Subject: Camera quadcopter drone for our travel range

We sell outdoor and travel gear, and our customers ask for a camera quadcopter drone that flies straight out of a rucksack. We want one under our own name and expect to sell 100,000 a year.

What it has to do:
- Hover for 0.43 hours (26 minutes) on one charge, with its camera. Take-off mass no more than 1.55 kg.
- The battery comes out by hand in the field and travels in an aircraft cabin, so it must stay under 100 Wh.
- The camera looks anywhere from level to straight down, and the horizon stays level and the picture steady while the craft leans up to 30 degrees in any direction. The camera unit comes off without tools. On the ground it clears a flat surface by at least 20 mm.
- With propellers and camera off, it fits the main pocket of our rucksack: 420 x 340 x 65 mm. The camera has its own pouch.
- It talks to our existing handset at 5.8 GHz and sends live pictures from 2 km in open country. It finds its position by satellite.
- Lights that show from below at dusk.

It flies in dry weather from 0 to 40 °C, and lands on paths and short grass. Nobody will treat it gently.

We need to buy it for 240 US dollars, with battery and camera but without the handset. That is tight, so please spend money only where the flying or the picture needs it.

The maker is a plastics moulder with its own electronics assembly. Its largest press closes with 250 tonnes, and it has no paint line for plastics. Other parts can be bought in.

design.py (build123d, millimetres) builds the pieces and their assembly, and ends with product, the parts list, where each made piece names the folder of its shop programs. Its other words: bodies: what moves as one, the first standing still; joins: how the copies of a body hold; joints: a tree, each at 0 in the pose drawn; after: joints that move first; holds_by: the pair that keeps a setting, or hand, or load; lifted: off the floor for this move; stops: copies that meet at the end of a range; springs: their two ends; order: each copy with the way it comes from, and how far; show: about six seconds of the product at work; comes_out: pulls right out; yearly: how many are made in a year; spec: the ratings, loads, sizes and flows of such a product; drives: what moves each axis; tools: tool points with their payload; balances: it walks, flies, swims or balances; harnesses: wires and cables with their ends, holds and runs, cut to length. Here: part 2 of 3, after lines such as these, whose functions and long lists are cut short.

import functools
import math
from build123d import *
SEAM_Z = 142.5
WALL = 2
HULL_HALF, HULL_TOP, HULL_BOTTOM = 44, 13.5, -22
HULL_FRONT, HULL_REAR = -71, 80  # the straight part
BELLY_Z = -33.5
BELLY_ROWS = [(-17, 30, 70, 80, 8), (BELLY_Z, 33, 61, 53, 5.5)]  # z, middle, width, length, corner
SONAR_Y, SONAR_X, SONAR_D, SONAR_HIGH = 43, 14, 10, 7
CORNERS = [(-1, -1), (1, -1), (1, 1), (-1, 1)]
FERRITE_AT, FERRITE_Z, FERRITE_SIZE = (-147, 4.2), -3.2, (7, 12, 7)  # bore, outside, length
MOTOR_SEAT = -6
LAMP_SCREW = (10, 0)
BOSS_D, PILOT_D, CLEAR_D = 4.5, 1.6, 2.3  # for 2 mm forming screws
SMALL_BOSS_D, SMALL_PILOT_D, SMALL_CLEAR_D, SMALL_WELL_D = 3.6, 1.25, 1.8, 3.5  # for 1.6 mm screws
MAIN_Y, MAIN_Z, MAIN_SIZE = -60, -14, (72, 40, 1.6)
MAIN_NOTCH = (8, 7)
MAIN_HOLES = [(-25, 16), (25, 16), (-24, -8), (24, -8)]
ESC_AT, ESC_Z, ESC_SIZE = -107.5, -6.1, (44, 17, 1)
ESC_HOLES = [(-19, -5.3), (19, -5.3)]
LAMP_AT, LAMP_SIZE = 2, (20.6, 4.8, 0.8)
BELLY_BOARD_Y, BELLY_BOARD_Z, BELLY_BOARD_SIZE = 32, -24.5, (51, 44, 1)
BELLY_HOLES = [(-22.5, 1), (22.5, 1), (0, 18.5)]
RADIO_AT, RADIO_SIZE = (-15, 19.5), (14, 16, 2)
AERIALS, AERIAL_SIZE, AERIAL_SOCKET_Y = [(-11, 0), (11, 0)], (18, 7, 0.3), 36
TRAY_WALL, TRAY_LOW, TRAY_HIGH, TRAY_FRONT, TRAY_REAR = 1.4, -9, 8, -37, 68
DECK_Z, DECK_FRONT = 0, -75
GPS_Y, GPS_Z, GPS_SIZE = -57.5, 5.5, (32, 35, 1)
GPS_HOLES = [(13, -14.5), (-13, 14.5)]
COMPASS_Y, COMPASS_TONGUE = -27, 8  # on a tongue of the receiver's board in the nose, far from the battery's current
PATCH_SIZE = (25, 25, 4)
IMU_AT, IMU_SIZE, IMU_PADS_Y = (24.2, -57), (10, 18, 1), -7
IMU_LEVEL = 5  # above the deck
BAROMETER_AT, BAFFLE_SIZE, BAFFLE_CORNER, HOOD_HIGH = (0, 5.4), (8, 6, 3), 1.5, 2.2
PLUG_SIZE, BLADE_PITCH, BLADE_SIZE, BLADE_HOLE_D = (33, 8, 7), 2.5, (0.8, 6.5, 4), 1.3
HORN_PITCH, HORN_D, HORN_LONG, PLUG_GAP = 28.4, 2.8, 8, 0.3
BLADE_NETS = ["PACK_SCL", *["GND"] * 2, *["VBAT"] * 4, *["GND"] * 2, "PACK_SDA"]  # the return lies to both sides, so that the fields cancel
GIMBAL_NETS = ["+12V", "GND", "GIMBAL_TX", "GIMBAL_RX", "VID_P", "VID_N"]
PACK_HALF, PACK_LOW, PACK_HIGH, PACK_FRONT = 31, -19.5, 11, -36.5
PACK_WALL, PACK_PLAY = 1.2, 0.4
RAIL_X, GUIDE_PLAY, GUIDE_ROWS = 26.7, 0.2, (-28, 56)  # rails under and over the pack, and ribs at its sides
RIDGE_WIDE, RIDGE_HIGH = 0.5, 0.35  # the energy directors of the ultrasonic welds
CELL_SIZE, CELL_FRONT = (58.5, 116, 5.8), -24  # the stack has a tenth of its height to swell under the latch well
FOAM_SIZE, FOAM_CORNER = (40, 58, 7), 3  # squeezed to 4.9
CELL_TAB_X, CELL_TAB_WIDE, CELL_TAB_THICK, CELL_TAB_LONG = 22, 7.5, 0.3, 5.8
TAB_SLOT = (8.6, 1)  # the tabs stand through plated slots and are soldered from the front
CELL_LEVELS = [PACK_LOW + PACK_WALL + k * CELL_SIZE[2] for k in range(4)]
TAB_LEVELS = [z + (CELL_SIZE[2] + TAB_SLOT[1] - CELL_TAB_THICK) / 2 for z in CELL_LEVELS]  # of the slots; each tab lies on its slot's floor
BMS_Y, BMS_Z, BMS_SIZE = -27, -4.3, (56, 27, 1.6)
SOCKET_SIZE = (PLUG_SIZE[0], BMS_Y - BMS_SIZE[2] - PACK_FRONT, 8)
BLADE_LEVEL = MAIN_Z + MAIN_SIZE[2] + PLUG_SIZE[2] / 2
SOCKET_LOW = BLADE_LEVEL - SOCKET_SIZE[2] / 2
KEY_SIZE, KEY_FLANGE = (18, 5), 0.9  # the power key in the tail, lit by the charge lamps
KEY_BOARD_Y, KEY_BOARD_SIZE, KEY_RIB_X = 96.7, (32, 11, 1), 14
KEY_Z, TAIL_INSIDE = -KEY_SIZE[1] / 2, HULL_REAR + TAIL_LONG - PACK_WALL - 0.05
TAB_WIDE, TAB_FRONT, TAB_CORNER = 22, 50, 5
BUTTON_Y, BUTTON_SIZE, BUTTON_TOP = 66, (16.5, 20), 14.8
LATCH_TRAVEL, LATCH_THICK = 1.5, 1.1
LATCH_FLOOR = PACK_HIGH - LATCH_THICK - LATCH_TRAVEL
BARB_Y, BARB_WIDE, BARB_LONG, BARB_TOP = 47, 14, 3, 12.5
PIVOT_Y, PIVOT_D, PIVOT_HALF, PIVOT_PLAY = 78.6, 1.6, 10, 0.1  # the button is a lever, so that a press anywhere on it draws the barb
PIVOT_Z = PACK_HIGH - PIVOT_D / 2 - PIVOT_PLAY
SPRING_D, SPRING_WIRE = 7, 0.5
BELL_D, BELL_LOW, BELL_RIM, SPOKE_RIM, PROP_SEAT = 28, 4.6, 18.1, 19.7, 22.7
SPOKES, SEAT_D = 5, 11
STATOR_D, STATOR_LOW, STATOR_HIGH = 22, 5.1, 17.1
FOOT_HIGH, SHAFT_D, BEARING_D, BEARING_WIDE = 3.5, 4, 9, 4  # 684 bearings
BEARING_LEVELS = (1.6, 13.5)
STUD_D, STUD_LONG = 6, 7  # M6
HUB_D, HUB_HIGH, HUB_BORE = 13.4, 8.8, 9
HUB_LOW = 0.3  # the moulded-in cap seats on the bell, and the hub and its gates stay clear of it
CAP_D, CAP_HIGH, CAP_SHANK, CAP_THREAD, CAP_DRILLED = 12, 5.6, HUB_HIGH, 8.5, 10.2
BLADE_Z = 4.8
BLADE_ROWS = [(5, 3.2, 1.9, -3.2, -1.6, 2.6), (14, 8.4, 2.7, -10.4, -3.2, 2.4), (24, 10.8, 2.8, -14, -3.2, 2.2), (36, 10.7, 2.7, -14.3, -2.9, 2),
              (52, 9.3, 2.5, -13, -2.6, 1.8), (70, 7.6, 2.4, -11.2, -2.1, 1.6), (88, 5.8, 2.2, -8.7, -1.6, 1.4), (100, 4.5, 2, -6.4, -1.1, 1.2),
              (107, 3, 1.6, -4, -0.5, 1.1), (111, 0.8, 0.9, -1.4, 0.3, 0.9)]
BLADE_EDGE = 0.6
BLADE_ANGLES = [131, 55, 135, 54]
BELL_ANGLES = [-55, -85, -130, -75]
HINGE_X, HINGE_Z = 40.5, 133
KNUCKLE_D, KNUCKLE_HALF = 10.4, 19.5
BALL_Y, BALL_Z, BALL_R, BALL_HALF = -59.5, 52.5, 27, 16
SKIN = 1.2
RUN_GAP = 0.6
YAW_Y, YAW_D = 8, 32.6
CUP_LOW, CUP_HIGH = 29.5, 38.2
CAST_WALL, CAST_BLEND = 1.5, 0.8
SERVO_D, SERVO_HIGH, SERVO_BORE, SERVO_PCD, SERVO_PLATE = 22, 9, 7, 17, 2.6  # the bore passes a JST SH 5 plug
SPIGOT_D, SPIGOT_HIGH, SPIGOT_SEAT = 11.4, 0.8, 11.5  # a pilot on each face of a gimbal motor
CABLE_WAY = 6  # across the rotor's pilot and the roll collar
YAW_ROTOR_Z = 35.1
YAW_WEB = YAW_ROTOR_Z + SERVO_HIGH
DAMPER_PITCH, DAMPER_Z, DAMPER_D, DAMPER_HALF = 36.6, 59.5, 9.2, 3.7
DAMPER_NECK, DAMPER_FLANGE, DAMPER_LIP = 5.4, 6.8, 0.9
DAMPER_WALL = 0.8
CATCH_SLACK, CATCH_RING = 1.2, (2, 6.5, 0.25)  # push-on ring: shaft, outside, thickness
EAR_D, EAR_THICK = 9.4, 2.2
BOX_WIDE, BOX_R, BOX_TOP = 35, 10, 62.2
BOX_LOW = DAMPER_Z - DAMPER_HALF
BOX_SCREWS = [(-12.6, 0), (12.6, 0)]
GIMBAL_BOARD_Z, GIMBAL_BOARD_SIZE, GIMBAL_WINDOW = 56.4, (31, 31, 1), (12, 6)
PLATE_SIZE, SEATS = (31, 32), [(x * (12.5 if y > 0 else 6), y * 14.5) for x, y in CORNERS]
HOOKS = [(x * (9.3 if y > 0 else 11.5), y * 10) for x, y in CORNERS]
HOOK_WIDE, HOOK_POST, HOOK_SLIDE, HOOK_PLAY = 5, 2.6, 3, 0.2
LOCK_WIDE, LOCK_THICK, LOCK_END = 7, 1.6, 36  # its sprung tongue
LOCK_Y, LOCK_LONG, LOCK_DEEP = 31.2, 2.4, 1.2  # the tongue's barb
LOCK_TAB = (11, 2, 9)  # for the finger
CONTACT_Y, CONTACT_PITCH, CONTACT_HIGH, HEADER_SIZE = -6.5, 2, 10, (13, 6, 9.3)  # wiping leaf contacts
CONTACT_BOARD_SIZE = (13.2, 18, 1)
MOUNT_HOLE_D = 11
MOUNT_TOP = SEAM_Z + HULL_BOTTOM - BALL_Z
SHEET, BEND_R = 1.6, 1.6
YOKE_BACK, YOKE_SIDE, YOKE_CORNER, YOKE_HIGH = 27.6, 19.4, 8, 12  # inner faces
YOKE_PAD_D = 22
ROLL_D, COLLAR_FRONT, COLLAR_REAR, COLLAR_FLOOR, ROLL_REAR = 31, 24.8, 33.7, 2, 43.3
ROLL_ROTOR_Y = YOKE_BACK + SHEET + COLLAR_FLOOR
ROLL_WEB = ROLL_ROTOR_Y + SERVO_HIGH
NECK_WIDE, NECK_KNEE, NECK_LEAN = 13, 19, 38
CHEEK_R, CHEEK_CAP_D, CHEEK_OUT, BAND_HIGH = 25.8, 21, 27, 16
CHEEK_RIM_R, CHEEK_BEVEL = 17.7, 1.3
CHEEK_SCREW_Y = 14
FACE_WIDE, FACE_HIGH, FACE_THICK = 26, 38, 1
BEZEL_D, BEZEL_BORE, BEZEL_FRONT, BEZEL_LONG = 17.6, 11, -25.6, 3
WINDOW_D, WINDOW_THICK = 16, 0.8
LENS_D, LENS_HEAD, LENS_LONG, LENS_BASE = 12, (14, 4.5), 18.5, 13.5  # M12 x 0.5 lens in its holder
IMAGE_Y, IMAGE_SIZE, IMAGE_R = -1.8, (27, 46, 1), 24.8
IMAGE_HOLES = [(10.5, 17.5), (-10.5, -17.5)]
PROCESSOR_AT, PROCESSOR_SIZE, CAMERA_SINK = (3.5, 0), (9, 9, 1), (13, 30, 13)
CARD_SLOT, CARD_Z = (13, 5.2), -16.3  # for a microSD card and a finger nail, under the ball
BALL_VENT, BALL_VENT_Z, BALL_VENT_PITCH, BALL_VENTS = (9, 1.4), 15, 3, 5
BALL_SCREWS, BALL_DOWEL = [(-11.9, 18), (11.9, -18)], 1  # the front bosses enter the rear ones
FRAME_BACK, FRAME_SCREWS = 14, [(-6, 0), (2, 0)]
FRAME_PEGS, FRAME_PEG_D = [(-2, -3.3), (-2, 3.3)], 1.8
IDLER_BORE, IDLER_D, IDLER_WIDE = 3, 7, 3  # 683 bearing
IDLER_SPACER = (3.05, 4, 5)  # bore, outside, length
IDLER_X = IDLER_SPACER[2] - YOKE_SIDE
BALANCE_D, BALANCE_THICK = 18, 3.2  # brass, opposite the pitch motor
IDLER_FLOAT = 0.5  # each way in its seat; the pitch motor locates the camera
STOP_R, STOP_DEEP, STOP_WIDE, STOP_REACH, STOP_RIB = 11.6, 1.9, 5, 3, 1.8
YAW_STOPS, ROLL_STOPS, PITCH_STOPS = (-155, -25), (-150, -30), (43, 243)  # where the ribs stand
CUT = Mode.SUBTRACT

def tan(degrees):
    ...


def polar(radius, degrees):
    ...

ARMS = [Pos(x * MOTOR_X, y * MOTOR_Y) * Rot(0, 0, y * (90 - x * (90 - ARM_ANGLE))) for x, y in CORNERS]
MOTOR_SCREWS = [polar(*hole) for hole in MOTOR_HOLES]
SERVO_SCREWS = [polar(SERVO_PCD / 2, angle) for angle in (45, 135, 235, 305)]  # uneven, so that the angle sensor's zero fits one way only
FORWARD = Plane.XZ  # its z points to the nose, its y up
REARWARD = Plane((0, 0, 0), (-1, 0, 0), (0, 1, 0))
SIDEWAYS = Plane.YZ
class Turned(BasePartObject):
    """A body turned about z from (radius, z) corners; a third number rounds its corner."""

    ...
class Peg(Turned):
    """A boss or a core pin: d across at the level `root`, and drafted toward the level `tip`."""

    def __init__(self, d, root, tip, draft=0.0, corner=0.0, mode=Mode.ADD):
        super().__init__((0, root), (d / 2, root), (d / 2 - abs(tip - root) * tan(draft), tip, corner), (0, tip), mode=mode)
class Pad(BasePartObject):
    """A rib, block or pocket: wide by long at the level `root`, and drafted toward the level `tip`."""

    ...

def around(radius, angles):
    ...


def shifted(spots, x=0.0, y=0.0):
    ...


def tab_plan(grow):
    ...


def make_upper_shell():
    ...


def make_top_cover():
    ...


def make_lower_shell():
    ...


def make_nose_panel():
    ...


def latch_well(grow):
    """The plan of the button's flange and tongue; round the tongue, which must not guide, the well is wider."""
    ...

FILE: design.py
def make_power_key():
    """Translucent rubber that stands on its board and bridges the switch; z = 0 at the inside of the tail."""
    with BuildPart() as key:
        Pad(*KEY_SIZE, 0, PACK_WALL + 0.4, 2, 1)
        fillet(key.faces().sort_by(Axis.Z)[-1].edges(), 0.4)
        Pad(KEY_SIZE[0] + 3, KEY_SIZE[1] + 2, 0, -KEY_FLANGE, 2, 1.5)
        with GridLocations(KEY_SIZE[0] + 1.2, 0, 2, 1):
            Pad(1.4, KEY_SIZE[1] - 0.5, -KEY_FLANGE, KEY_BOARD_Y + KEY_BOARD_SIZE[2] - TAIL_INSIDE, 2)
    return key.part


def make_battery_tab():
    middle, long = (TAB_FRONT + HULL_REAR) / 2, HULL_REAR - TAB_FRONT
    with BuildPart() as tab:
        with BuildSketch(Plane.XY.offset(PACK_HIGH)):
            add(tab_plan(0))
            with Locations((0, middle)):
                Rectangle(TAB_WIDE + TAB_CORNER - 0.5, long, mode=Mode.INTERSECT)
            with Locations((0, BUTTON_Y)):
                RectangleRounded(BUTTON_SIZE[0] + 0.4, BUTTON_SIZE[1] + 0.6, 6.2, mode=CUT)
        extrude(amount=HULL_TOP - PACK_HIGH)
        chamfer(tab.faces().sort_by(Axis.Z)[-1].inner_wires()[0].edges(), 0.7)
        with Locations((0, middle + 1)), GridLocations(TAB_WIDE - 1.5, 0, 2, 1):
            Pad(RIDGE_WIDE, long - 8, PACK_HIGH, PACK_HIGH - RIDGE_HIGH, 30)
    return tab.part


def make_button():
    low = PACK_HIGH - LATCH_THICK
    with BuildPart() as button:
        with Locations((0, BUTTON_Y)):
            Pad(*BUTTON_SIZE, PACK_HIGH, BUTTON_TOP, 1, 6)
        fillet(button.faces().sort_by(Axis.Z)[-1].edges(), 1.2)
        extrude(Pos(0, 0, low) * latch_well(0), LATCH_THICK)
        with Locations((0, BUTTON_Y)):
            Pad(BUTTON_SIZE[0] - 2.6, BUTTON_SIZE[1] - 2.6, low, BUTTON_TOP - PACK_WALL, 1, 4.7, mode=CUT)
        with BuildSketch(SIDEWAYS):
            Polygon((BARB_Y - BARB_LONG, PACK_HIGH), (BARB_Y, PACK_HIGH), (BARB_Y, BARB_TOP), (BARB_Y - 0.6, BARB_TOP), align=None)
        extrude(amount=BARB_WIDE / 2 - 0.3, both=True)
        with Locations((0, PIVOT_Y, PIVOT_Z)), Locations(SIDEWAYS):
            Peg(PIVOT_D, -PIVOT_HALF, PIVOT_HALF)
    return button.part


SPRING_FITTED = BUTTON_TOP - PACK_WALL - LATCH_FLOOR


def make_button_spring():
    with BuildPart() as spring:
        Peg(SPRING_D, 0, SPRING_FITTED)
        Peg(SPRING_D - 2 * SPRING_WIRE, 0, SPRING_FITTED, mode=CUT)
    return spring.part


def make_cell():
    wide, long, thick = CELL_SIZE
    with BuildPart() as cell:
        with Locations(REARWARD), Locations((0, thick / 2)):
            Pad(wide, thick, 0, long, corner=2.5)
            with GridLocations(2 * CELL_TAB_X, 0, 2, 1):
                Pad(CELL_TAB_WIDE, CELL_TAB_THICK, 0, -CELL_TAB_LONG)
    return cell.part


def make_battery_plug():
    """y = 0 at the main board's rear edge, z = 0 on the board; two coned horns find the socket before the blades do."""
    face = PACK_FRONT - PLUG_GAP - MAIN_Y - MAIN_SIZE[1] / 2
    thick, long, high = BLADE_SIZE
    with BuildPart() as plug:
        with Locations((0, (face - PLUG_SIZE[1]) / 2)):
            Pad(PLUG_SIZE[0], PLUG_SIZE[1] + face, 0, PLUG_SIZE[2], corner=0.5)
        with Locations((0, face, PLUG_SIZE[2] / 2)), Locations(REARWARD):
            with GridLocations(BLADE_PITCH, 0, len(BLADE_NETS), 1):
                Pad(thick, high, 0, long - 1)
                Pad(thick, high, long - 1, long, 15)
            with GridLocations(HORN_PITCH, 0, 2, 1):
                Turned((0, 0), (HORN_D / 2, 0), (HORN_D / 2, long), (0.4, HORN_LONG), (0, HORN_LONG))
    return plug.part


def make_battery_socket():
    """y = 0 at the battery's front, z = 0 at the seam."""
    thick, long, high = BLADE_SIZE
    with BuildPart() as socket:
        with Locations((0, SOCKET_SIZE[1] / 2)):
            Pad(*SOCKET_SIZE[:2], SOCKET_LOW, SOCKET_LOW + SOCKET_SIZE[2], corner=0.5)
        with Locations((0, 0, BLADE_LEVEL)), Locations(REARWARD):
            with GridLocations(BLADE_PITCH, 0, len(BLADE_NETS), 1):
                Pad(thick, high + 1, 0, long + 0.3, mode=CUT)  # its sprung leaves lie on the blades
                Pad(thick + 1, high + 2, 0, 0.6, 45, mode=CUT)
            with GridLocations(HORN_PITCH, 0, 2, 1):
                Peg(HORN_D + 2 * GUIDE_PLAY, 0, HORN_LONG, mode=CUT)
    return socket.part


# ---------------------------------------------------------------- rotor motor (bought) and propeller
BEARING_TOP = BEARING_LEVELS[1] + BEARING_WIDE
TUBE_D = BEARING_D + 1.6
BELL_BORE = BELL_D - 2


def make_motor_base():
    with BuildPart() as base:
        with BuildSketch():
            Circle(12.6)
            with PolarLocations(12, 4):
                Circle(4.6, mode=CUT)
        extrude(amount=FOOT_HIGH)
        Peg(TUBE_D, 0, BEARING_TOP)
        Peg(BEARING_D - 1.4, 0, BEARING_TOP, mode=CUT)
        Peg(BEARING_D, 0, BEARING_LEVELS[0] + BEARING_WIDE, mode=CUT)
        Peg(BEARING_D, BEARING_LEVELS[1], BEARING_TOP, mode=CUT)
        with Locations(*MOTOR_SCREWS):
            Peg(3, 0, FOOT_HIGH, mode=CUT)
    return base.part


def make_motor_stator():
    """The laminated stack with its twelve teeth."""
    with BuildPart() as stack:
        with BuildSketch(Plane.XY.offset(STATOR_LOW)):
            Circle(STATOR_D / 2)
            Circle(STATOR_D / 2 - 0.8, mode=CUT)
            with PolarLocations(STATOR_D / 2, 12, 15):
                Rectangle(3, 1.3, mode=CUT)
            with PolarLocations(8.2, 12):
                Rectangle(4.6, 1.5)
            Circle(TUBE_D / 2 + 1.1)
            Circle(TUBE_D / 2, mode=CUT)
        extrude(amount=STATOR_HIGH - STATOR_LOW)
    return stack.part


def make_motor_windings():
    high = STATOR_HIGH - STATOR_LOW
    with BuildPart() as coils:
        with PolarLocations(0, 12), Locations(SIDEWAYS), Locations((0, STATOR_LOW + high / 2)):
            Pad(3.3, high + 2, 6.6, 10, -7, 1.3)
            Pad(1.5, high, 6.6, 10, mode=CUT)
        Turned((5.8, STATOR_LOW - 1.3), (7.2, STATOR_LOW - 1.3), (7.2, STATOR_LOW - 0.4), (5.8, STATOR_LOW - 0.4))
    return coils.part


def make_motor_magnets():
    """Fourteen magnets in their spacing cage."""
    with BuildPart() as magnets:
        Peg(BELL_BORE, BELL_LOW, STATOR_HIGH)
        Peg(STATOR_D + 0.6, 0, STATOR_HIGH, mode=CUT)
        with PolarLocations(BELL_BORE / 2, 14):
            Pad(6, 1, STATOR_LOW, STATOR_HIGH, mode=CUT)
    return magnets.part


def make_motor_bell():
    rim, bore = BELL_D / 2, BELL_BORE / 2
    with BuildPart() as bell:
        Turned((0, PROP_SEAT), (SEAT_D / 2, PROP_SEAT), (rim, SPOKE_RIM), (rim, BELL_LOW), (bore, BELL_LOW), (bore, BELL_RIM - 1), (bore - 1, BELL_RIM - 1),
               (bore - 1, BELL_RIM + 0.6), (4.5, PROP_SEAT - 1.6), (2.8, BEARING_TOP + 0.1), (0, BEARING_TOP + 0.1))
        with BuildSketch(Plane.XY.offset(BELL_RIM)), PolarLocations(0, SPOKES, 180 / SPOKES):
            Polygon((5.2, -1.7), (rim + 1, -6.6), (rim + 1, 6.6), (5.2, 1.7), align=None)
        extrude(amount=6, mode=CUT)
        Peg(SHAFT_D - 0.02, 0.3, PROP_SEAT)
        Peg(6, BEARING_LEVELS[0] - 0.7, BEARING_LEVELS[0] - 0.1)  # retaining ring
        Peg(STUD_D, PROP_SEAT, PROP_SEAT + STUD_LONG)
        chamfer(bell.edges().group_by(Axis.Z)[-1], 0.6)
    return bell.part


def ring(bore, outside, wide):
    with BuildPart() as race:
        Peg(outside, 0, wide)
        Peg(bore, 0, wide, mode=CUT)
        chamfer(race.edges().filter_by(GeomType.CIRCLE), 0.12)
    return race.part


def make_motor_bearing():
    return ring(SHAFT_D, BEARING_D, BEARING_WIDE)


def make_ferrite_ring():
    return ring(*FERRITE_SIZE)


def blade_section(radius, lead_y, lead_z, trail_y, trail_z, thick):
    """A flat-bottomed aerofoil."""
    lead, trail = Vector(radius, lead_y, BLADE_Z + lead_z), Vector(radius, trail_y, BLADE_Z + trail_z)
    edge = Vector(0, 0, BLADE_EDGE / 2)
    back = [lead + (trail - lead) * along + edge + Vector(0, 0, (thick - BLADE_EDGE) * rise) for along, rise in ((0, 0), (0.12, 0.68), (0.35, 1), (0.7, 0.66), (1, 0))]
    return Face(Wire([Edge.make_spline(back), *Wire.make_polygon([trail + edge, trail - edge, lead - edge, lead + edge], close=False).edges()]))


@functools.cache
def make_propeller_ccw():
    with BuildPart() as blade:
        loft([blade_section(*row) for row in BLADE_ROWS])
    with BuildPart() as propeller:
        Turned((0, HUB_LOW), (HUB_D / 2 - 0.3, HUB_LOW), (HUB_D / 2 - 0.1, HUB_LOW + 0.3), (HUB_D / 2, BLADE_Z), (HUB_D / 2 - 0.08, HUB_HIGH), (0, HUB_HIGH))
        with PolarLocations(0, 2):
            add(blade.part)
        Peg(HUB_BORE, 0, HUB_HIGH, mode=CUT)
    return propeller.part


def make_propeller_cw():
    """Two rotors take the other hand, or the craft could not hold its heading."""
    with BuildPart() as propeller:
        mirror(make_propeller_ccw(), about=Plane.XZ)
    return propeller.part


CAP_R = (CAP_D ** 2 / 4 + CAP_HIGH ** 2) / (2 * CAP_HIGH)


def make_hub_cap():
    """The propeller's nut, round whose knurled shank the hub is moulded; z = 0 at its shoulder."""
    with BuildPart() as cap:
        with Locations((0, 0, CAP_HIGH - CAP_R)):
            Sphere(CAP_R)
        split(bisect_by=Plane.XY)
        Peg(HUB_BORE, 0, -CAP_SHANK)
        chamfer(cap.edges().group_by(Axis.Z)[0], 0.4)
        Peg(STUD_D, -CAP_SHANK, CAP_THREAD - CAP_SHANK, mode=CUT)
        floor = CAP_DRILLED - CAP_SHANK
        Turned((0, -1), (2.5, -1), (2.5, floor), (0, floor + 2.5 * tan(20)), mode=CUT)
    return cap.part


# ---------------------------------------------------------------- gimbal motor (bought; z = 0 at the stator's face)
SERVO_SHAFT, SERVO_BEARING = SERVO_BORE + 1, (8, 12, 2.5)
SERVO_BEARING_LEVELS = (0.5, 3.6)


def make_gimbal_stator():
    """Base with the driver and the angle sensor, and nine wound teeth."""
    with BuildPart() as stator:
        Peg(SERVO_D, 0, SERVO_PLATE)
        Peg(17, SERVO_PLATE + 0.6, SERVO_HIGH - SERVO_PLATE - 0.6)
        with PolarLocations(8, 9):
            Pad(3.6, 0.9, SERVO_PLATE, SERVO_HIGH, mode=CUT)
        Peg(SERVO_BEARING[1] + 1.4, 0, SERVO_BEARING_LEVELS[1] + SERVO_BEARING[2])
        Peg(SPIGOT_D, 0, -SPIGOT_HIGH)
        Peg(SERVO_SHAFT + 1.2, -SPIGOT_HIGH, SERVO_HIGH, mode=CUT)
        Peg(SERVO_BEARING[1], SERVO_BEARING_LEVELS[0], SERVO_HIGH, mode=CUT)
        with Locations(*SERVO_SCREWS):
            Peg(1.6, 0, SERVO_PLATE, mode=CUT)
    return stator.part


def make_gimbal_rotor():
    with BuildPart() as rotor:
        Peg(SERVO_D, SERVO_PLATE + 0.4, SERVO_HIGH)
        Peg(19, SERVO_PLATE, SERVO_HIGH - SERVO_PLATE, mode=CUT)
        Peg(SERVO_SHAFT - 0.02, 0.1, SERVO_HIGH)
        Peg(SERVO_SHAFT + 0.8, 0.1, SERVO_BEARING_LEVELS[0] - 0.05)
        Peg(SERVO_BORE, 0, SERVO_HIGH, mode=CUT)
        chamfer(rotor.edges().group_by(Axis.Z)[-1], 0.5)
        with BuildSketch(Plane.XY.offset(SERVO_HIGH)):
            Circle(SPIGOT_D / 2)
            Circle(SERVO_SHAFT / 2 + 0.5, mode=CUT)
            Rectangle(SERVO_D, CABLE_WAY, mode=CUT)
        extrude(amount=SPIGOT_HIGH)
        with Locations(*SERVO_SCREWS):
            Peg(1.6, SERVO_HIGH - SERVO_PLATE, SERVO_HIGH, mode=CUT)
    return rotor.part


def make_gimbal_bearing():
    return ring(*SERVO_BEARING)


# ---------------------------------------------------------------- gimbal mount (x = y = 0 on the yaw axis)
DAMPERS = [(x * DAMPER_PITCH / 2, y * DAMPER_PITCH / 2) for x, y in CORNERS]
PLATE_LOW = DAMPER_Z + DAMPER_HALF
PLATE_TOP = PLATE_LOW + EAR_THICK
CONTACT_BOARD_Z = SEAM_Z + MAIN_Z - BALL_Z - CONTACT_HIGH - CONTACT_BOARD_SIZE[2]


def damper_cross():
    with BuildSketch() as cross:
        for angle in (45, -45):
            SlotCenterToCenter(DAMPER_PITCH * math.sqrt(2), EAR_D, rotation=angle)
    return cross.sketch


def make_damper_plate():
    """Its hooks go up through the hull's floor and slide rearward, until the tongue clicks in; a push forward on its tab frees them."""
    toe, tongue, root = MOUNT_TOP + WALL, MOUNT_TOP - HOOK_PLAY, PLATE_SIZE[1] / 2
    with BuildPart() as hook:
        with BuildSketch(SIDEWAYS):
            Polygon((-HOOK_POST, toe), (HOOK_SLIDE - 1, toe), (HOOK_SLIDE, toe + 0.4), (HOOK_SLIDE, toe + WALL), (-HOOK_POST, toe + WALL), align=None)
            Polygon((-HOOK_POST, PLATE_TOP), (-0.2, PLATE_TOP), (0, toe), (-HOOK_POST, toe), align=None)
        extrude(amount=HOOK_WIDE, both=True)
        with Locations((0, (HOOK_SLIDE - HOOK_POST) / 2)):
            Pad(HOOK_WIDE, HOOK_POST + HOOK_SLIDE, PLATE_TOP, toe + WALL, 0.7, mode=Mode.INTERSECT)
    with BuildPart() as plate:
        with BuildSketch(Plane.XY.offset(PLATE_LOW)):
            add(damper_cross())
        extrude(amount=EAR_THICK)
        fillet(plate.faces().sort_by(Axis.Z)[0].edges(), 0.6)
        Pad(*PLATE_SIZE, PLATE_LOW, PLATE_TOP)
        with Locations(*BOX_SCREWS):
            Peg(8, PLATE_LOW, PLATE_TOP, mode=CUT)
        Peg(MOUNT_HOLE_D, PLATE_LOW, PLATE_TOP, mode=CUT)
        Pad(*(side + 0.4 for side in CONTACT_BOARD_SIZE[:2]), CONTACT_BOARD_Z, PLATE_TOP, mode=CUT)
        with Locations(*DAMPERS):
            Peg(DAMPER_NECK, PLATE_LOW, PLATE_TOP, mode=CUT)
        with Locations(*shifted(HOOKS, y=HOOK_SLIDE / 2 - 0.1)):
            Pad(HOOK_WIDE, HOOK_SLIDE + 0.2, PLATE_LOW, PLATE_TOP, mode=CUT)  # windows through which the toes are moulded
        with Locations(*HOOKS):
            add(hook.part)
        with Locations(*SEATS):
            Peg(2.4, PLATE_TOP, tongue, 2)
        with Locations((0, root - EAR_THICK / 2)):  # the tongue lies close under the hull, so that a load on the barb can't bend it out
            Pad(LOCK_WIDE, EAR_THICK, PLATE_TOP, tongue)
        with Locations((0, (root + LOCK_END) / 2)):
            Pad(LOCK_WIDE, LOCK_END - root, tongue - LOCK_THICK, tongue)
        with Locations((0, LOCK_Y)):
            Pad(LOCK_WIDE, LOCK_LONG, tongue, MOUNT_TOP + LOCK_DEEP)
        with Locations((0, LOCK_END)):
            Pad(*LOCK_TAB[:2], tongue, tongue - LOCK_TAB[2], 1, 0.6)
    return plate.part


def make_contact_header():
    """z = 0 on the main board; the housing stands through the hull, and its bowed leaves are drawn at their working height."""
    _, long, high = HEADER_SIZE
    with BuildPart() as leaf:
        with BuildSketch(SIDEWAYS):
            with BuildLine():
                bow = ThreePointArc((0.5 - long / 2, high), (0, CONTACT_HIGH), (long / 2 - 0.5, high))
                Line(bow @ 0, bow @ 1)
            make_face()
        extrude(amount=0.5, both=True)
    with BuildPart() as header:
        add(block(HEADER_SIZE))
        with GridLocations(CONTACT_PITCH, 0, len(GIMBAL_NETS), 1):
            add(leaf.part)
    return header.part


DAMPER_END = DAMPER_HALF + EAR_THICK + DAMPER_LIP


def damper_hollow(beyond=0.0):
    """The upper neck holds the catch pin; the lower one stands 0.9 clear of it."""
    with BuildPart() as hollow:
        Sphere(DAMPER_D / 2 - DAMPER_WALL)
        Peg(DAMPER_NECK - 2 * DAMPER_WALL, DAMPER_HALF + 1, -DAMPER_END - beyond)
        Peg(CATCH_RING[0], 0, DAMPER_END)
    return hollow.part


def make_damper():
    """A hollow bulb of 30 Shore A; the gimbal hangs on four at about 21 Hz, a fifth of the rotors' speed."""
    with BuildPart() as damper:
        Sphere(DAMPER_D / 2)
        Peg(DAMPER_NECK, -DAMPER_END, DAMPER_END)
        for way in (1, -1):
            Peg(DAMPER_FLANGE, way * (DAMPER_END - DAMPER_LIP), way * DAMPER_END, 20)
        add(damper_hollow(), mode=CUT)
    return damper.part


def make_catch_pin():
    """Hangs from its ring, clear of the damper's lower flange, and catches the gimbal if the damper tears."""
    shank, head, tip = CATCH_RING[0] / 2, -DAMPER_END - CATCH_SLACK, DAMPER_END + 1.3
    with BuildPart() as pin:
        Turned((0, head - 2.6), (0.3, head - 2.6), (1.5, head - 1), (3, head - 0.9), (3.2, head - 0.6), (3.2, head), (shank, head),
               (shank, tip - 0.3), (shank - 0.3, tip), (0, tip))
    return pin.part


def make_catch_ring():
    shaft, outside, thick = CATCH_RING
    with BuildPart() as washer:
        Peg(outside, 0, thick)
        Peg(shaft - 0.08, 0, thick, mode=CUT)
        with PolarLocations(shaft / 2, 5):
            Pad(shaft, 0.3, 0, thick, mode=CUT)
    return washer.part


def make_yaw_housing(drilled=True):
    skirt, ear_low = CUP_HIGH + RUN_GAP, BOX_LOW - EAR_THICK
    with BuildPart() as housing:
        with BuildSketch(Plane((0, 0, BOX_LOW), (1, 0, 0), (0, 0, -1))):
            add(damper_cross())
            RectangleRounded(BOX_WIDE, BOX_WIDE, BOX_R)
        extrude(amount=EAR_THICK, taper=4)
        Peg(YAW_D + 0.3, ear_low, skirt, 1.2)
        Peg(YAW_D - 2 * CAST_WALL + 0.4, BOX_LOW, YAW_WEB + CAST_WALL, 3, CAST_BLEND, mode=CUT)
        Peg(YAW_D - 2 * CAST_WALL - 0.2, skirt, YAW_WEB, 4, CAST_BLEND, mode=CUT)
        Peg(SPIGOT_SEAT + 0.3, YAW_WEB + CAST_WALL, YAW_WEB, 6, mode=CUT)
        with Locations(*around(STOP_R + STOP_DEEP, YAW_STOPS)):
            Pad(2 * STOP_DEEP, STOP_RIB, skirt, YAW_WEB + 0.5, -2)
        with Locations(*BOX_SCREWS):
            Peg(5.2, YAW_WEB + CAST_WALL, GIMBAL_BOARD_Z, 2.5)
        with PolarLocations(YAW_D / 2 - 2.1, 2):
            Pad(3, 4.8, YAW_WEB + CAST_WALL, BOX_LOW, 1.5)
        with Locations(*DAMPERS):
            Peg(DAMPER_NECK + 0.35, BOX_LOW, ear_low, 4.5, mode=CUT)
        if drilled:
            with Locations(*BOX_SCREWS):
                Peg(2, GIMBAL_BOARD_Z, GIMBAL_BOARD_Z - 5.5, mode=CUT)
                Peg(1.6, GIMBAL_BOARD_Z, GIMBAL_BOARD_Z - 7, mode=CUT)
            with Locations(*SERVO_SCREWS):
                Peg(SMALL_CLEAR_D, YAW_WEB, YAW_WEB + CAST_WALL, mode=CUT)
    return housing.part


def make_gimbal_lid():
    with BuildPart() as lid:
        Pad(BOX_WIDE, BOX_WIDE, BOX_LOW, BOX_TOP, 1.5, BOX_R)
        fillet(lid.faces().sort_by(Axis.Z)[-1].edges(), 0.8)
        Pad(BOX_WIDE - 2 * SKIN, BOX_WIDE - 2 * SKIN, BOX_LOW, BOX_TOP - SKIN, 1.5, BOX_R - SKIN, mode=CUT)
        with Locations(*BOX_SCREWS):
            Peg(BOSS_D, BOX_TOP - SKIN, GIMBAL_BOARD_Z + GIMBAL_BOARD_SIZE[2], 1)
            Peg(2.2, BOX_TOP, BOX_LOW, mode=CUT)
        Peg(MOUNT_HOLE_D, BOX_TOP, BOX_LOW, mode=CUT)
    return lid.part


# ---------------------------------------------------------------- gimbal arms
CUP_FOOT = CUP_LOW - 0.3
YAW_SCREWS = [(x, y, CUP_FOOT + (YAW_D / 2 - y) * tan(1)) for x, y in SERVO_SCREWS]  # flush with the cup's drafted underside
SUNK_D = 3.2  # ISO 7046 M1.6
NECK_SLOPE = Plane((0, ROLL_REAR, NECK_KNEE), (1, 0, 0), (0, *polar(1, NECK_LEAN)))
NECK_TOP_Y = ROLL_REAR - (CUP_HIGH - NECK_KNEE) * tan(NECK_LEAN)


def keyhole(d, reach):
    with BuildSketch() as outline:
        Circle(d / 2)
        Rectangle(NECK_WIDE, reach, align=(Align.CENTER, Align.MIN))
    return outline.sketch


def under_cup(reach):
    """The room below the yaw cup and before the neck, in which the ball turns."""
    rim, cup_back = COLLAR_REAR + RUN_GAP, YAW_Y + YAW_D / 2
    with BuildPart() as room:
        with BuildSketch(SIDEWAYS):
            Polygon((rim, -20), (rim, 17), (cup_back, CUP_FOOT), (cup_back - reach, CUP_FOOT + reach * tan(1)), (cup_back - reach, -20), align=None)
        extrude(amount=reach, both=True)
    return room.part


def neck_channel(grow=0.0):
    back, floor = ROLL_WEB + CAST_WALL, CUP_LOW + CAST_WALL
    with BuildPart() as channel:
        with Locations(NECK_SLOPE):
            Pad(NECK_WIDE - 2 * (CAST_WALL - grow), 70, 6, -14, 4)
        with BuildSketch(SIDEWAYS):
            Polygon(*shifted([(back, 10), (46, 10), (46, 40), (20, 40), (20, floor), (24.8, floor), (37.2, 16.1), (back, 15.5)], -grow, -grow), align=None)
        extrude(amount=NECK_WIDE, both=True, mode=Mode.INTERSECT)
    return channel.part


def make_yaw_arm(drilled=True):
    rim, floor, cup_back = COLLAR_REAR + RUN_GAP, CUP_LOW + CAST_WALL, YAW_Y + YAW_D / 2
    with BuildPart() as arm:
        with Locations(REARWARD):
            Peg(ROLL_D + 0.3, ROLL_REAR, rim, 1.5)
            with Locations((0, (CUP_FOOT + 1) / 2)):
                Pad(NECK_WIDE, CUP_FOOT + 1, ROLL_REAR, cup_back - 1, 1.5)
        extrude(Pos(0, YAW_Y, CUP_FOOT) * keyhole(YAW_D + 0.2, ROLL_REAR - YAW_Y), CUP_HIGH - CUP_FOOT, taper=1.5)
        split(bisect_by=NECK_SLOPE, keep=Keep.BOTTOM)
        add(under_cup(40), mode=CUT)
        with Locations((0, YAW_Y)):
            Peg(YAW_D - 2 * CAST_WALL, CUP_HIGH, floor, 3.5, CAST_BLEND, mode=CUT)
            with Locations((0, -STOP_R - STOP_DEEP / 2)):
                Pad(STOP_WIDE, STOP_DEEP, CUP_HIGH + STOP_REACH, floor, -2)
            with Locations((0, CAST_WALL + 0.5 - YAW_D / 2)):
                Pad(STOP_WIDE, 2.6, CUP_HIGH, floor, -2)
            with Locations(*SERVO_SCREWS):
                Peg(SERVO_PCD - SPIGOT_SEAT - 0.1, YAW_ROTOR_Z, floor, -4)  # the rotor's pilot centres between these bosses
            if drilled:
                with Locations(*YAW_SCREWS):
                    Peg(SMALL_CLEAR_D, 0, YAW_ROTOR_Z - CUP_FOOT, mode=CUT)
                    Peg(SUNK_D + 1, -0.5, 1, 45, mode=CUT)
        with Locations(REARWARD):
            Peg(ROLL_D - 2 * CAST_WALL, rim, ROLL_WEB, 4, CAST_BLEND, mode=CUT)
            Peg(ROLL_D - 2 * CAST_WALL, ROLL_REAR, ROLL_WEB + CAST_WALL, 7, CAST_BLEND, mode=CUT)
            Peg(SPIGOT_SEAT + 0.3, ROLL_WEB + CAST_WALL, ROLL_WEB, 6, mode=CUT)
            with Locations(*around(STOP_R + 1.6, ROLL_STOPS)):
                Pad(3.2, STOP_RIB, rim, ROLL_WEB + 0.5, -2)
            if drilled:
                with Locations(*SERVO_SCREWS):
                    Peg(SMALL_CLEAR_D, ROLL_WEB, ROLL_REAR, mode=CUT)
        add(neck_channel(), mode=CUT)
    return arm.part


def arm_cover_profile(out):
    """The back of the yaw arm as (y, z) corners, `out` above it."""
    return [(ROLL_REAR + out, 0), (ROLL_REAR + out, NECK_KNEE + out * tan(NECK_LEAN / 2)),
            (NECK_TOP_Y + out * tan(45 - NECK_LEAN / 2), CUP_HIGH + out), (YAW_Y + YAW_D / 2 + 1, CUP_HIGH + out)]

def make_arm_cover():
    with BuildPart() as cover:
        with Locations(REARWARD):
            Peg(ROLL_D + 0.3, ROLL_REAR, ROLL_REAR + 2 * SKIN, 8)
        fillet(cover.faces().sort_by(Axis.Y)[-1].edges(), 1.2)
        with BuildSketch(SIDEWAYS):
            Polygon(*arm_cover_profile(SKIN), *arm_cover_profile(0)[::-1], align=None)
        extrude(amount=NECK_WIDE / 2 - 0.2, both=True)
        with Locations(REARWARD):
            Peg(ROLL_D - 2 * CAST_WALL, ROLL_REAR, ROLL_REAR + SKIN, 15, mode=CUT)
            with GridLocations(ROLL_D - 2 * CAST_WALL - 1.9, 0, 2, 1):
                Peg(1.5, ROLL_REAR + SKIN, ROLL_REAR - 1, 2)  # locating pegs
            with Locations(*SERVO_SCREWS[:2]):  # the roll motor's two upper screws hold it
                Peg(5.4, ROLL_WEB + CAST_WALL, ROLL_REAR + SKIN, -1)
                Peg(SMALL_WELL_D, ROLL_WEB + CAST_WALL + WALL, ROLL_REAR + 3 * SKIN, -1, mode=CUT)
                Peg(SMALL_CLEAR_D, ROLL_WEB, ROLL_REAR + SKIN, mode=CUT)
    return cover.part


def make_roll_collar():
    pad_y = YOKE_BACK + SHEET
    with BuildPart() as collar:
        with Locations(REARWARD):
            Peg(ROLL_D + 0.1, COLLAR_FRONT, COLLAR_REAR, 1)
            Pad(2 * BALL_HALF + 0.9, BAND_HIGH, COLLAR_FRONT, ROLL_ROTOR_Y + SKIN, 1)
            Peg(ROLL_D - 2 * SKIN, COLLAR_FRONT, pad_y, 1, mode=CUT)
            Peg(ROLL_D - 2 * SKIN - 0.2, COLLAR_REAR, ROLL_ROTOR_Y, 1, mode=CUT)
            Pad(2 * ROLL_D, YOKE_HIGH + 0.5, COLLAR_FRONT, pad_y, 1, mode=CUT)
            with Locations((0, -STOP_R - 0.75)):
                Pad(STOP_WIDE, 1.5, COLLAR_REAR + STOP_REACH, ROLL_ROTOR_Y, -0.7)
            with Locations((-9, 0)):
                Pad(24, CABLE_WAY, pad_y - 0.1, ROLL_ROTOR_Y + 0.1, corner=2.9, mode=CUT)
            Peg(SPIGOT_SEAT, pad_y, ROLL_ROTOR_Y, mode=CUT)
            with Locations(*SERVO_SCREWS):
                Peg(SMALL_CLEAR_D, pad_y, ROLL_ROTOR_Y, mode=CUT)
    return collar.part


def bent_strip(inner, outer):
    """A strip between two rows of corners in plan, with its bends rounded."""
    with BuildPart() as strip:
        with BuildSketch():
            with BuildLine():
                FilletPolyline(*inner, radius=BEND_R)
                FilletPolyline(*outer, radius=BEND_R + SHEET)
                Line(inner[0], outer[0])
                Line(inner[-1], outer[-1])
            make_face()
        extrude(amount=YOKE_HIGH / 2, both=True)
    return strip.part


def yoke_plan(out):
    side, back, corner = YOKE_SIDE + out, YOKE_BACK + out, YOKE_CORNER + out * (1 - tan(22.5))
    right = [(side, 0), (side, back - corner), (side - corner, back)]
    return right + [(-x, y) for x, y in right[::-1]]


PIN_HOLE_D, CHEEK_PILOT_D = 3.5, 1.3


def make_roll_yoke():
    with BuildPart() as yoke:
        add(bent_strip(yoke_plan(0), yoke_plan(SHEET)))
        for plane, face in ((REARWARD, YOKE_BACK), (SIDEWAYS, YOKE_SIDE)):
            with Locations(plane):
                Peg(YOKE_PAD_D, face, face + SHEET)
                Peg(SPIGOT_SEAT, face, face + SHEET, mode=CUT)
                with Locations(*SERVO_SCREWS):
                    Peg(SMALL_CLEAR_D, face, face + SHEET, mode=CUT)
        with Locations(SIDEWAYS):
            Peg(YOKE_PAD_D, -YOKE_SIDE, -YOKE_SIDE - SHEET)
            Peg(PIN_HOLE_D, -YOKE_SIDE, -YOKE_SIDE - SHEET, mode=CUT)
            with Locations((CHEEK_SCREW_Y, 0)):
                Peg(CHEEK_PILOT_D, -CHEEK_OUT, CHEEK_OUT, mode=CUT)
    return yoke.part


CHEEK_FOOT = BALL_HALF + RUN_GAP
CHEEK_EDGE_R = math.sqrt(CHEEK_R ** 2 - (CHEEK_FOOT + CHEEK_BEVEL) ** 2)
CHEEK_SEAT = YOKE_SIDE + SHEET + SKIN


def cheek(inset):
    bevel = math.degrees(math.atan2(CHEEK_EDGE_R - CHEEK_RIM_R, CHEEK_BEVEL))
    with BuildPart() as band:
        with Locations(SIDEWAYS), Locations((20, 0)):
            Pad(40, BAND_HIGH - 2 * inset, CHEEK_FOOT, CHEEK_OUT - 1.6 - inset, 3)
        split(bisect_by=Plane((CHEEK_FOOT, ROLL_ROTOR_Y + SKIN - inset * math.sqrt(2), 0), z_dir=(-1, -1, 0)))
        fillet(band.edges().filter_by(Axis.Z).group_by(Axis.X)[-1].sort_by(Axis.Y)[-1], 9 - inset)
        fillet(band.edges().filter_by(lambda e: e.center().X > CHEEK_FOOT + 1 and e.center().Y > 2 and abs(e.center().Z) > 3), 2 - inset)
    with BuildPart() as body:
        with Locations(SIDEWAYS):
            Peg(CHEEK_CAP_D + 0.3 - 2 * inset, CHEEK_FOOT, CHEEK_OUT - inset, 1)
            fillet(body.faces().sort_by(Axis.X)[-1].edges(), 1.4 - inset)
            Sphere(CHEEK_R - inset)
            Peg(2 * (CHEEK_RIM_R - inset), CHEEK_FOOT, CHEEK_OUT + 1, 1 if inset else -bevel, mode=Mode.INTERSECT)
        add(band.part)
    return body.part


def make_cheek():
    with BuildPart() as ribs:  # they centre it on the yoke's pad, and two are the pitch stops
        for angles, foot in ((PITCH_STOPS, CHEEK_FOOT), ((sum(PITCH_STOPS) / 2, -PITCH_STOPS[0]), YOKE_SIDE)):
            with Locations(SIDEWAYS), Locations(*around(YOKE_PAD_D / 2 + 5.2, angles)):
                Pad(10, SKIN, foot, CHEEK_OUT, -0.6)
        add(cheek(SKIN / 2), mode=Mode.INTERSECT)
    with BuildPart() as cover:
        add(cheek(0))
        add(cheek(SKIN), mode=CUT)
        add(ribs.part)
        with Locations(SIDEWAYS), Locations((CHEEK_SCREW_Y, 0)):
            Peg(5.6, CHEEK_OUT - 2, YOKE_SIDE + SHEET, 1)
            Peg(SMALL_WELL_D, CHEEK_OUT, CHEEK_SEAT, 1, mode=CUT)
            Peg(SMALL_CLEAR_D, CHEEK_OUT, YOKE_SIDE, mode=CUT)
    return cover.part


def make_idler_pin():
    """Self-clinching pilot pin; z = 0 at the sheet's outer face."""
    with BuildPart() as pin:
        Peg(PIN_HOLE_D + 0.08, 0, SHEET)
        Peg(IDLER_BORE - 0.03, SHEET, 10)
        chamfer(pin.edges().group_by(Axis.Z)[-1], 0.5)
    return pin.part


def make_idler_spacer():
    return ring(*IDLER_SPACER)


def make_balance_weight():
    with BuildPart() as weight:
        Peg(BALANCE_D, 0, BALANCE_THICK)
    return weight.part


def make_idler_inner_ring():
    return ring(IDLER_BORE, 4.3, IDLER_WIDE)


def make_idler_outer_ring():
    return ring(4.4, IDLER_D, IDLER_WIDE)


# ---------------------------------------------------------------- camera
PITCH_FACE = YOKE_SIDE - SERVO_HIGH
FRAME_END = -10
WINDOW_Y = BEZEL_FRONT + BEZEL_LONG


def make_camera_frame():
    """Carries the pitch motor and spreads its heat"""
    with BuildPart() as frame:
        add(bent_strip(*[[(PITCH_FACE - SHEET + out, 0), (PITCH_FACE - SHEET + out, FRAME_BACK + out), (FRAME_END, FRAME_BACK + out)] for out in (0, SHEET)]))
        with Locations(SIDEWAYS):
            Peg(YOKE_PAD_D, PITCH_FACE - SHEET, PITCH_FACE)
            Peg(SPIGOT_SEAT, PITCH_FACE - SHEET, PITCH_FACE, mode=CUT)
            with Locations(*SERVO_SCREWS):
                Peg(SMALL_CLEAR_D, PITCH_FACE - SHEET, PITCH_FACE, mode=CUT)
        for spots, d in ((FRAME_SCREWS, SMALL_CLEAR_D), (FRAME_PEGS, FRAME_PEG_D)):
            with Locations(FORWARD), Locations(*spots):
                Peg(d, -FRAME_BACK, -FRAME_BACK - SHEET, mode=CUT)
    return frame.part


def ball(way, inset):
    """Half of the camera as a solid, behind (way 1) or before (way -1) its middle."""
    with BuildPart() as half:
        with Locations(SIDEWAYS):
            Sphere(BALL_R - inset, rotation=(0, 0, 90))
        with Locations(REARWARD):
            Pad(2 * (BALL_HALF - inset), 3 * BALL_R, 0, way * (BALL_R + 1), 0.7, mode=Mode.INTERSECT)
    return half.part


def ball_shell(way, bosses):
    """A camera shell with its bosses (places, diameter, y of the tip), the motor's opening and the ribs that seat motor and idler in line."""
    with BuildPart() as inside:
        for spots, d, tip in bosses:
            with Locations(REARWARD), Locations(*spots):
                Peg(d, tip, way * BALL_R, -1)
        with Locations(REARWARD), Locations((BALL_HALF, 0)), GridLocations(0, 0.7 * IDLER_D, 1, 2):
            Pad(2 * (BALL_HALF + IDLER_X + IDLER_WIDE + IDLER_FLOAT), 1.1, 0, way * BALL_R, -0.6)
        with Locations(REARWARD), Locations((-BALL_HALF, 0)), GridLocations(0, 0.7 * SERVO_D, 1, 2):
            Pad(2 * (BALL_HALF - PITCH_FACE - 0.5), 1.1, 0, way * BALL_R, -0.6)
        with Locations(REARWARD), Locations(*[(x + math.copysign(3, x), z) for x, z in BALL_SCREWS]):
            Pad(4, 1.1, 0, way * BALL_R, -0.6)
        add(ball(way, SKIN / 2), mode=Mode.INTERSECT)
    with BuildPart() as shell:
        add(ball(way, 0))
        add(ball(way, SKIN + 0.2), mode=CUT)
        add(inside.part)
        with Locations(SIDEWAYS):
            Peg(SERVO_D + 2 * RUN_GAP, PITCH_FACE + SERVO_PLATE - 0.2, BALL_HALF + 1, mode=CUT)
            Peg(SERVO_D + 0.1, PITCH_FACE, BALL_HALF, mode=CUT)
            Peg(IDLER_D, IDLER_X - IDLER_FLOAT, IDLER_X + IDLER_WIDE + 2, mode=CUT)  # open inward, so that the shell slides onto the bearing
            Peg(IDLER_D - 1.2, -BALL_HALF - 1, IDLER_X, mode=CUT)
    return shell.part


def face_patch(grow, inner_r, outer_r):
    """The oblong round the lens, between two spheres."""
    with BuildPart() as patch:
        Sphere(outer_r)
        Sphere(inner_r, mode=CUT)
        with BuildSketch(FORWARD):
            SlotOverall(FACE_HIGH + 2 * grow, FACE_WIDE + 2 * grow, rotation=90)
        extrude(amount=2 * BALL_R, mode=Mode.INTERSECT)
    return patch.part


def make_lens_plate():
    with BuildPart() as plate:
        add(face_patch(-0.1, BALL_R - FACE_THICK, BALL_R + 0.1))
        with Locations(FORWARD):
            Peg(BEZEL_D + 0.1, 0, BALL_R + 1, mode=CUT)
    return plate.part


def make_camera_front():
    with BuildPart() as shell:
        add(ball_shell(-1, [(BALL_SCREWS, SMALL_BOSS_D, 0), (IMAGE_HOLES, SMALL_BOSS_D, IMAGE_Y - IMAGE_SIZE[2]),
                            ([(0, 0)], BEZEL_D + 2 * SKIN, WINDOW_Y + WINDOW_THICK + 1)]))
        with Locations(REARWARD), Locations((-BALL_HALF - 0.9, STOP_R + STOP_DEEP)):
            Pad(STOP_REACH, STOP_DEEP, 0, -STOP_WIDE, 0.7)  # the lug for the pitch stops
        add(face_patch(SKIN, BALL_R - FACE_THICK - SKIN, BALL_R - SKIN / 3))
        add(face_patch(0.1, BALL_R - FACE_THICK, BALL_R + 1), mode=CUT)
        with Locations(REARWARD):
            Peg(BEZEL_D + 0.1, -BALL_R, WINDOW_Y, mode=CUT)
            Peg(WINDOW_D + 0.2, WINDOW_Y, WINDOW_Y + WINDOW_THICK, mode=CUT)
            Peg(LENS_HEAD[0] + 0.4, WINDOW_Y, IMAGE_Y, mode=CUT)
            with Locations(*BALL_SCREWS):
                Peg(SMALL_BOSS_D, 0, BALL_DOWEL, 3)
                Peg(SMALL_PILOT_D, BALL_DOWEL, BALL_DOWEL - 5, mode=CUT)
            with Locations(*IMAGE_HOLES):
                Peg(SMALL_PILOT_D, IMAGE_Y, IMAGE_Y - 6, mode=CUT)
            with Locations((0, -BALL_R)):
                Pad(CARD_SLOT[0], 2 * BALL_R - IMAGE_SIZE[1], 0, -CARD_SLOT[1], 2, mode=CUT)
    return shell.part


def make_camera_rear():
    frame_screws, frame_pegs = ([(-x, z) for x, z in spots] for spots in (FRAME_SCREWS, FRAME_PEGS))
    seat = FRAME_BACK + SHEET
    with BuildPart() as shell:
        add(ball_shell(1, [(BALL_SCREWS, 5.7, 0), (frame_screws, SMALL_BOSS_D, seat), (frame_pegs, FRAME_PEG_D + 0.6, seat)]))
        with Locations(REARWARD):
            with Locations(*BALL_SCREWS):
                Peg(SMALL_BOSS_D + 0.08, 0, BALL_DOWEL, 3, mode=CUT)
                Peg(SMALL_WELL_D, BALL_DOWEL + WALL, BALL_R, -0.7, mode=CUT)
                Peg(SMALL_CLEAR_D, 0, BALL_DOWEL + WALL, mode=CUT)
            with Locations(*frame_screws):
                Peg(SMALL_PILOT_D, FRAME_BACK, FRAME_BACK + 6.5, mode=CUT)
            with Locations(*frame_pegs):
                Peg(FRAME_PEG_D - 0.04, seat, FRAME_BACK, 1, 0.3)
            with GridLocations(BALL_VENT_PITCH, 2 * BALL_VENT_Z, BALL_VENTS, 2):  # air comes in under the sink's fins and leaves over them
                Pad(*BALL_VENT[::-1], FRAME_BACK, BALL_R, corner=0.6, mode=CUT)
    return shell.part


BEZEL_PROFILE = [(BEZEL_D / 2 - 1, 0), (BEZEL_D / 2 - 1.8, -0.9), (BEZEL_D / 2 - 2.3, -0.9), (BEZEL_BORE / 2, -2.4), (BEZEL_BORE / 2, -BEZEL_LONG)]


def make_bezel():
    """z = 0 at its front face."""
    with BuildPart() as bezel:
        Turned(*BEZEL_PROFILE, (BEZEL_D / 2, -BEZEL_LONG), (BEZEL_D / 2, -0.3), (BEZEL_D / 2 - 0.3, 0))
    return bezel.part


def make_window():
    with BuildPart() as window:
        Peg(WINDOW_D, 0, WINDOW_THICK)
    return window.part


def camera_module(wide, base, d, high):
    with BuildPart() as module:
        Pad(wide, wide, 0, base, corner=1)
        Peg(d, base, high)
        Peg(0.8 * d, high, high - d / 10, 55, mode=CUT)
        with Locations((0, 0, high - 0.37 * d)):
            Sphere(0.35 * d, arc_size1=20)
    return module.part


def make_lens_module():
    with BuildPart() as module:
        add(camera_module(LENS_BASE, 4, LENS_D, LENS_LONG))
        with Locations((0, 0, LENS_LONG - LENS_HEAD[1])):
            add(ring(LENS_D - 1, *LENS_HEAD))
    return module.part


def make_video_processor():
    return block(PROCESSOR_SIZE, 0.2)


def make_flow_camera():
    return camera_module(8, 3, 5, BELLY_BOARD_Z - BELLY_Z - 1)


def make_sonar():
    with BuildPart() as sonar:
        Peg(SONAR_D, 0, SONAR_HIGH)
        Peg(SONAR_D - 2.4, SONAR_HIGH - 0.4, SONAR_HIGH, mode=CUT)
    return sonar.part


def block(size, corner=0.5):
    with BuildPart() as unit:
        Pad(*size[:2], 0, size[2], corner=corner)
    return unit.part


def make_radio_module():
    return block(RADIO_SIZE)


def make_patch_aerial():
    return block(PATCH_SIZE, 3)


def make_strip_aerial():
    return block(AERIAL_SIZE)


CELLS_TOP = CELL_LEVELS[-1] + CELL_SIZE[2]


def make_foam_pad():
    return block(FOAM_SIZE, FOAM_CORNER)


def make_barometer_foam():
    return block(BAFFLE_SIZE, BAFFLE_CORNER)


# ---------------------------------------------------------------- bare boards
def bare_board(size, holes, d=2.2, corner=1.5):
    with BuildPart() as board:
        Pad(*size[:2], 0, size[2], corner=corner)
        if holes:
            with Locations(*holes):
                Peg(d, 0, size[2], mode=CUT)
    return board.part


def make_main_board():
    wide, long, thick = MAIN_SIZE
    with BuildPart() as board:
        add(bare_board(MAIN_SIZE, MAIN_HOLES))
        with Locations((-wide / 2, -long / 2), (wide / 2, -long / 2)):
            Pad(2 * MAIN_NOTCH[0], 2 * MAIN_NOTCH[1], 0, thick, corner=2, mode=CUT)
        with Locations((0, (long - PLUG_SIZE[1]) / 2)), GridLocations(BLADE_PITCH, 0, len(BLADE_NETS), 1):
            Peg(BLADE_HOLE_D, 0, thick, mode=CUT)
    return board.part


def make_speed_controller():
    return bare_board(ESC_SIZE, ESC_HOLES)


def make_lamp_board():
    return bare_board(LAMP_SIZE, shifted([LAMP_SCREW], -LAMP_AT), SMALL_CLEAR_D, 1)


def make_belly_board():
    return bare_board(BELLY_BOARD_SIZE, BELLY_HOLES)


def make_gps_board():
    with BuildPart() as board:
        add(bare_board(GPS_SIZE, GPS_HOLES))
        with Locations((0, COMPASS_Y / 2)):
            Pad(COMPASS_TONGUE, 5 - COMPASS_Y, 0, GPS_SIZE[2], corner=1.5)
        fillet(board.edges(Select.NEW).filter_by(Axis.Z), 1)
    return board.part


def make_inertial_board():
    return bare_board(IMU_SIZE, [], corner=1)


def make_battery_board():
    with BuildPart() as board:
        add(bare_board(BMS_SIZE, []))
        with Locations((0, BLADE_LEVEL - BMS_Z)), GridLocations(BLADE_PITCH, 0, len(BLADE_NETS), 1):
            Peg(BLADE_HOLE_D, 0, BMS_SIZE[2], mode=CUT)
        with BuildSketch(), Locations(*[(0, z - BMS_Z) for z in TAB_LEVELS]), GridLocations(2 * CELL_TAB_X, 0, 2, 1):
            SlotOverall(*TAB_SLOT)
        extrude(amount=BMS_SIZE[2], mode=CUT)
    return board.part


def make_key_board():
    return bare_board(KEY_BOARD_SIZE, [], corner=1)


def make_contact_board():
    return bare_board(CONTACT_BOARD_SIZE, [], corner=1)


def make_gimbal_board():
    with BuildPart() as board:
        add(bare_board(GIMBAL_BOARD_SIZE, BOX_SCREWS, corner=BOX_R - 2))
        Pad(*GIMBAL_WINDOW, 0, GIMBAL_BOARD_SIZE[2], corner=1.5, mode=CUT)
    return board.part


def make_image_board():
    """Notched for the pitch motor, the idler and the bosses of the ball's screws."""
    wide, _, thick = IMAGE_SIZE
    with BuildPart() as board:
        add(bare_board(IMAGE_SIZE, IMAGE_HOLES, SMALL_CLEAR_D))
        Peg(2 * IMAGE_R, 0, thick, mode=Mode.INTERSECT)
        for x, edge, high in ((-wide / 2, LENS_BASE / 2 + 0.5, SERVO_D + 1.2), (wide / 2, -FRAME_END + 0.3, IDLER_D + 1.5)):
            with Locations((x, 0)):
                Pad(wide - 2 * edge, high, 0, thick, corner=1, mode=CUT)
        with Locations(*[(x + math.copysign(3, x), z + math.copysign(3, z)) for x, z in BALL_SCREWS]):
            Pad(SMALL_BOSS_D + 6.8, SMALL_BOSS_D + 6.8, 0, thick, corner=2, mode=CUT)
    return board.part


# ---------------------------------------------------------------- screws
def screw(d, length, head_d, head_high, point):
    """A pan head with a cross recess; z = 0 under the head."""
    with BuildPart() as bolt:
        Turned((0, -length), (d / 2 - min(point, 0.4 * d), -length), (d / 2, point - length), (d / 2, 0), (head_d / 2, 0),
               (head_d / 2, 0.55 * head_high), (0.33 * head_d, head_high), (0, head_high))
        with PolarLocations(0, 2, 0, 180):
            Pad(0.55 * head_d, 0.22 * d, head_high, 0.3 * head_high, mode=CUT)
    return bolt.part


def forming_screw(d, length):
    return screw(d, length, 1.9 * d, 0.83 * d, 0.8 * d)


def machine_screw(d, length):
    return screw(d, length, min(2 * d, 5.6), 0.8 * d, 0.12 * d)


def make_yaw_screw():
    """Countersunk; z = 0 on top of the head."""
    with BuildPart() as bolt:
        Turned((0, -8), (0.6, -8), (0.8, -7.8), (0.8, 0.8 - SUNK_D / 2), (1.5, 1.5 - SUNK_D / 2), (1.5, 0), (0, 0))
        with PolarLocations(0, 2, 0, 180):
            Pad(1.6, 0.35, 0, -0.6, mode=CUT)
    return bolt.part


def make_motor_screw():
    with BuildPart() as bolt:
        Turned((0, -5), (1.15, -5), (1.5, -4.65), (1.5, 0), (2.85, 0), (2.85, 0.25), (2.6, 0.66), (1.3, 1.65), (0, 1.65))
        with BuildSketch(Plane.XY.offset(0.6)):
            RegularPolygon(1, 6, major_radius=False)
        extrude(amount=2, mode=CUT)
    return bolt.part


# ---------------------------------------------------------------- places
FRAME = Pos(0, 0, SEAM_Z)
BALL = Pos(0, BALL_Y, BALL_Z)
MOUNT = BALL * Pos(0, YAW_Y)
FLIP = Rot(180, 0, 0)
AHEAD, BEHIND, ASIDE = Location(FORWARD), Location(REARWARD), Location(SIDEWAYS)
BELLY_TOP, BELLY_LOW = (Vector(0, middle + long / 2 - 1.2 * WALL, z) for z, middle, _, long, _ in BELLY_ROWS)
BELLY_BACK = FRAME * Location(Plane((BELLY_TOP + BELLY_LOW) / 2, (1, 0, 0), Vector(1, 0, 0).cross(BELLY_TOP - BELLY_LOW)))  # inside its rear wall
INERTIAL = FRAME * Pos(*IMU_AT, DECK_Z + TRAY_WALL + IMU_LEVEL)
IMAGER = BALL * Pos(0, IMAGE_Y) * BEHIND
MOTORS = [FRAME * arm * Pos(0, 0, MOTOR_SEAT) for arm in ARMS]
SHAFTS = [Pos(motor.position) for motor in MOTORS]
BELLS = [shaft * Rot(0, 0, angle) for shaft, angle in zip(SHAFTS, BELL_ANGLES)]
HUBS = [shaft * Pos(0, 0, PROP_SEAT) * Rot(0, 0, angle) for shaft, angle in zip(SHAFTS, BLADE_ANGLES)]
LEGS = [Rot(0, 0, angle) * Pos(HINGE_X, 0, HINGE_Z) for angle in (0, 180)]
HINGES = [leg * Rot(0, 0, angle) * Pos(0, KNUCKLE_HALF) for leg in LEGS for angle in (0, 180)]
SERVOS = [MOUNT * Pos(0, 0, YAW_WEB) * Rot(0, 180, 0), BALL * Pos(0, ROLL_WEB) * AHEAD, BALL * Pos(PITCH_FACE, 0) * ASIDE]  # yaw, roll, pitch


def spread(base, spots, level, turn=Pos()):
    """Places at these spots of `base`, lifted to a level."""
    return [base * (spot if isinstance(spot, Location) else Pos(*spot)) * Pos(0, 0, level) * turn for spot in spots]


def copies(piece, places):
    return [place * piece for place in places]


if __name__ == "__main__":
    base, stator, windings, bearing = make_motor_base(), make_motor_stator(), make_motor_windings(), make_motor_bearing()
    magnets, bell, cap = make_motor_magnets(), make_motor_bell(), make_hub_cap()
    board_screw, small_screw, short_screw, long_screw = forming_screw(2, 6), forming_screw(1.6, 5), forming_screw(1.6, 4), forming_screw(1.6, 6)
    servo_screw, roll_screw = machine_screw(1.6, 4), machine_screw(1.6, 6)
    assembly = Compound(children=[
        FRAME * make_lower_shell(),  # Lower shell-1
        FRAME * make_upper_shell(),  # Upper shell-1
        FRAME * make_top_cover(),  # Top cover-1
        FRAME * make_nose_panel(),  # Nose panel-1
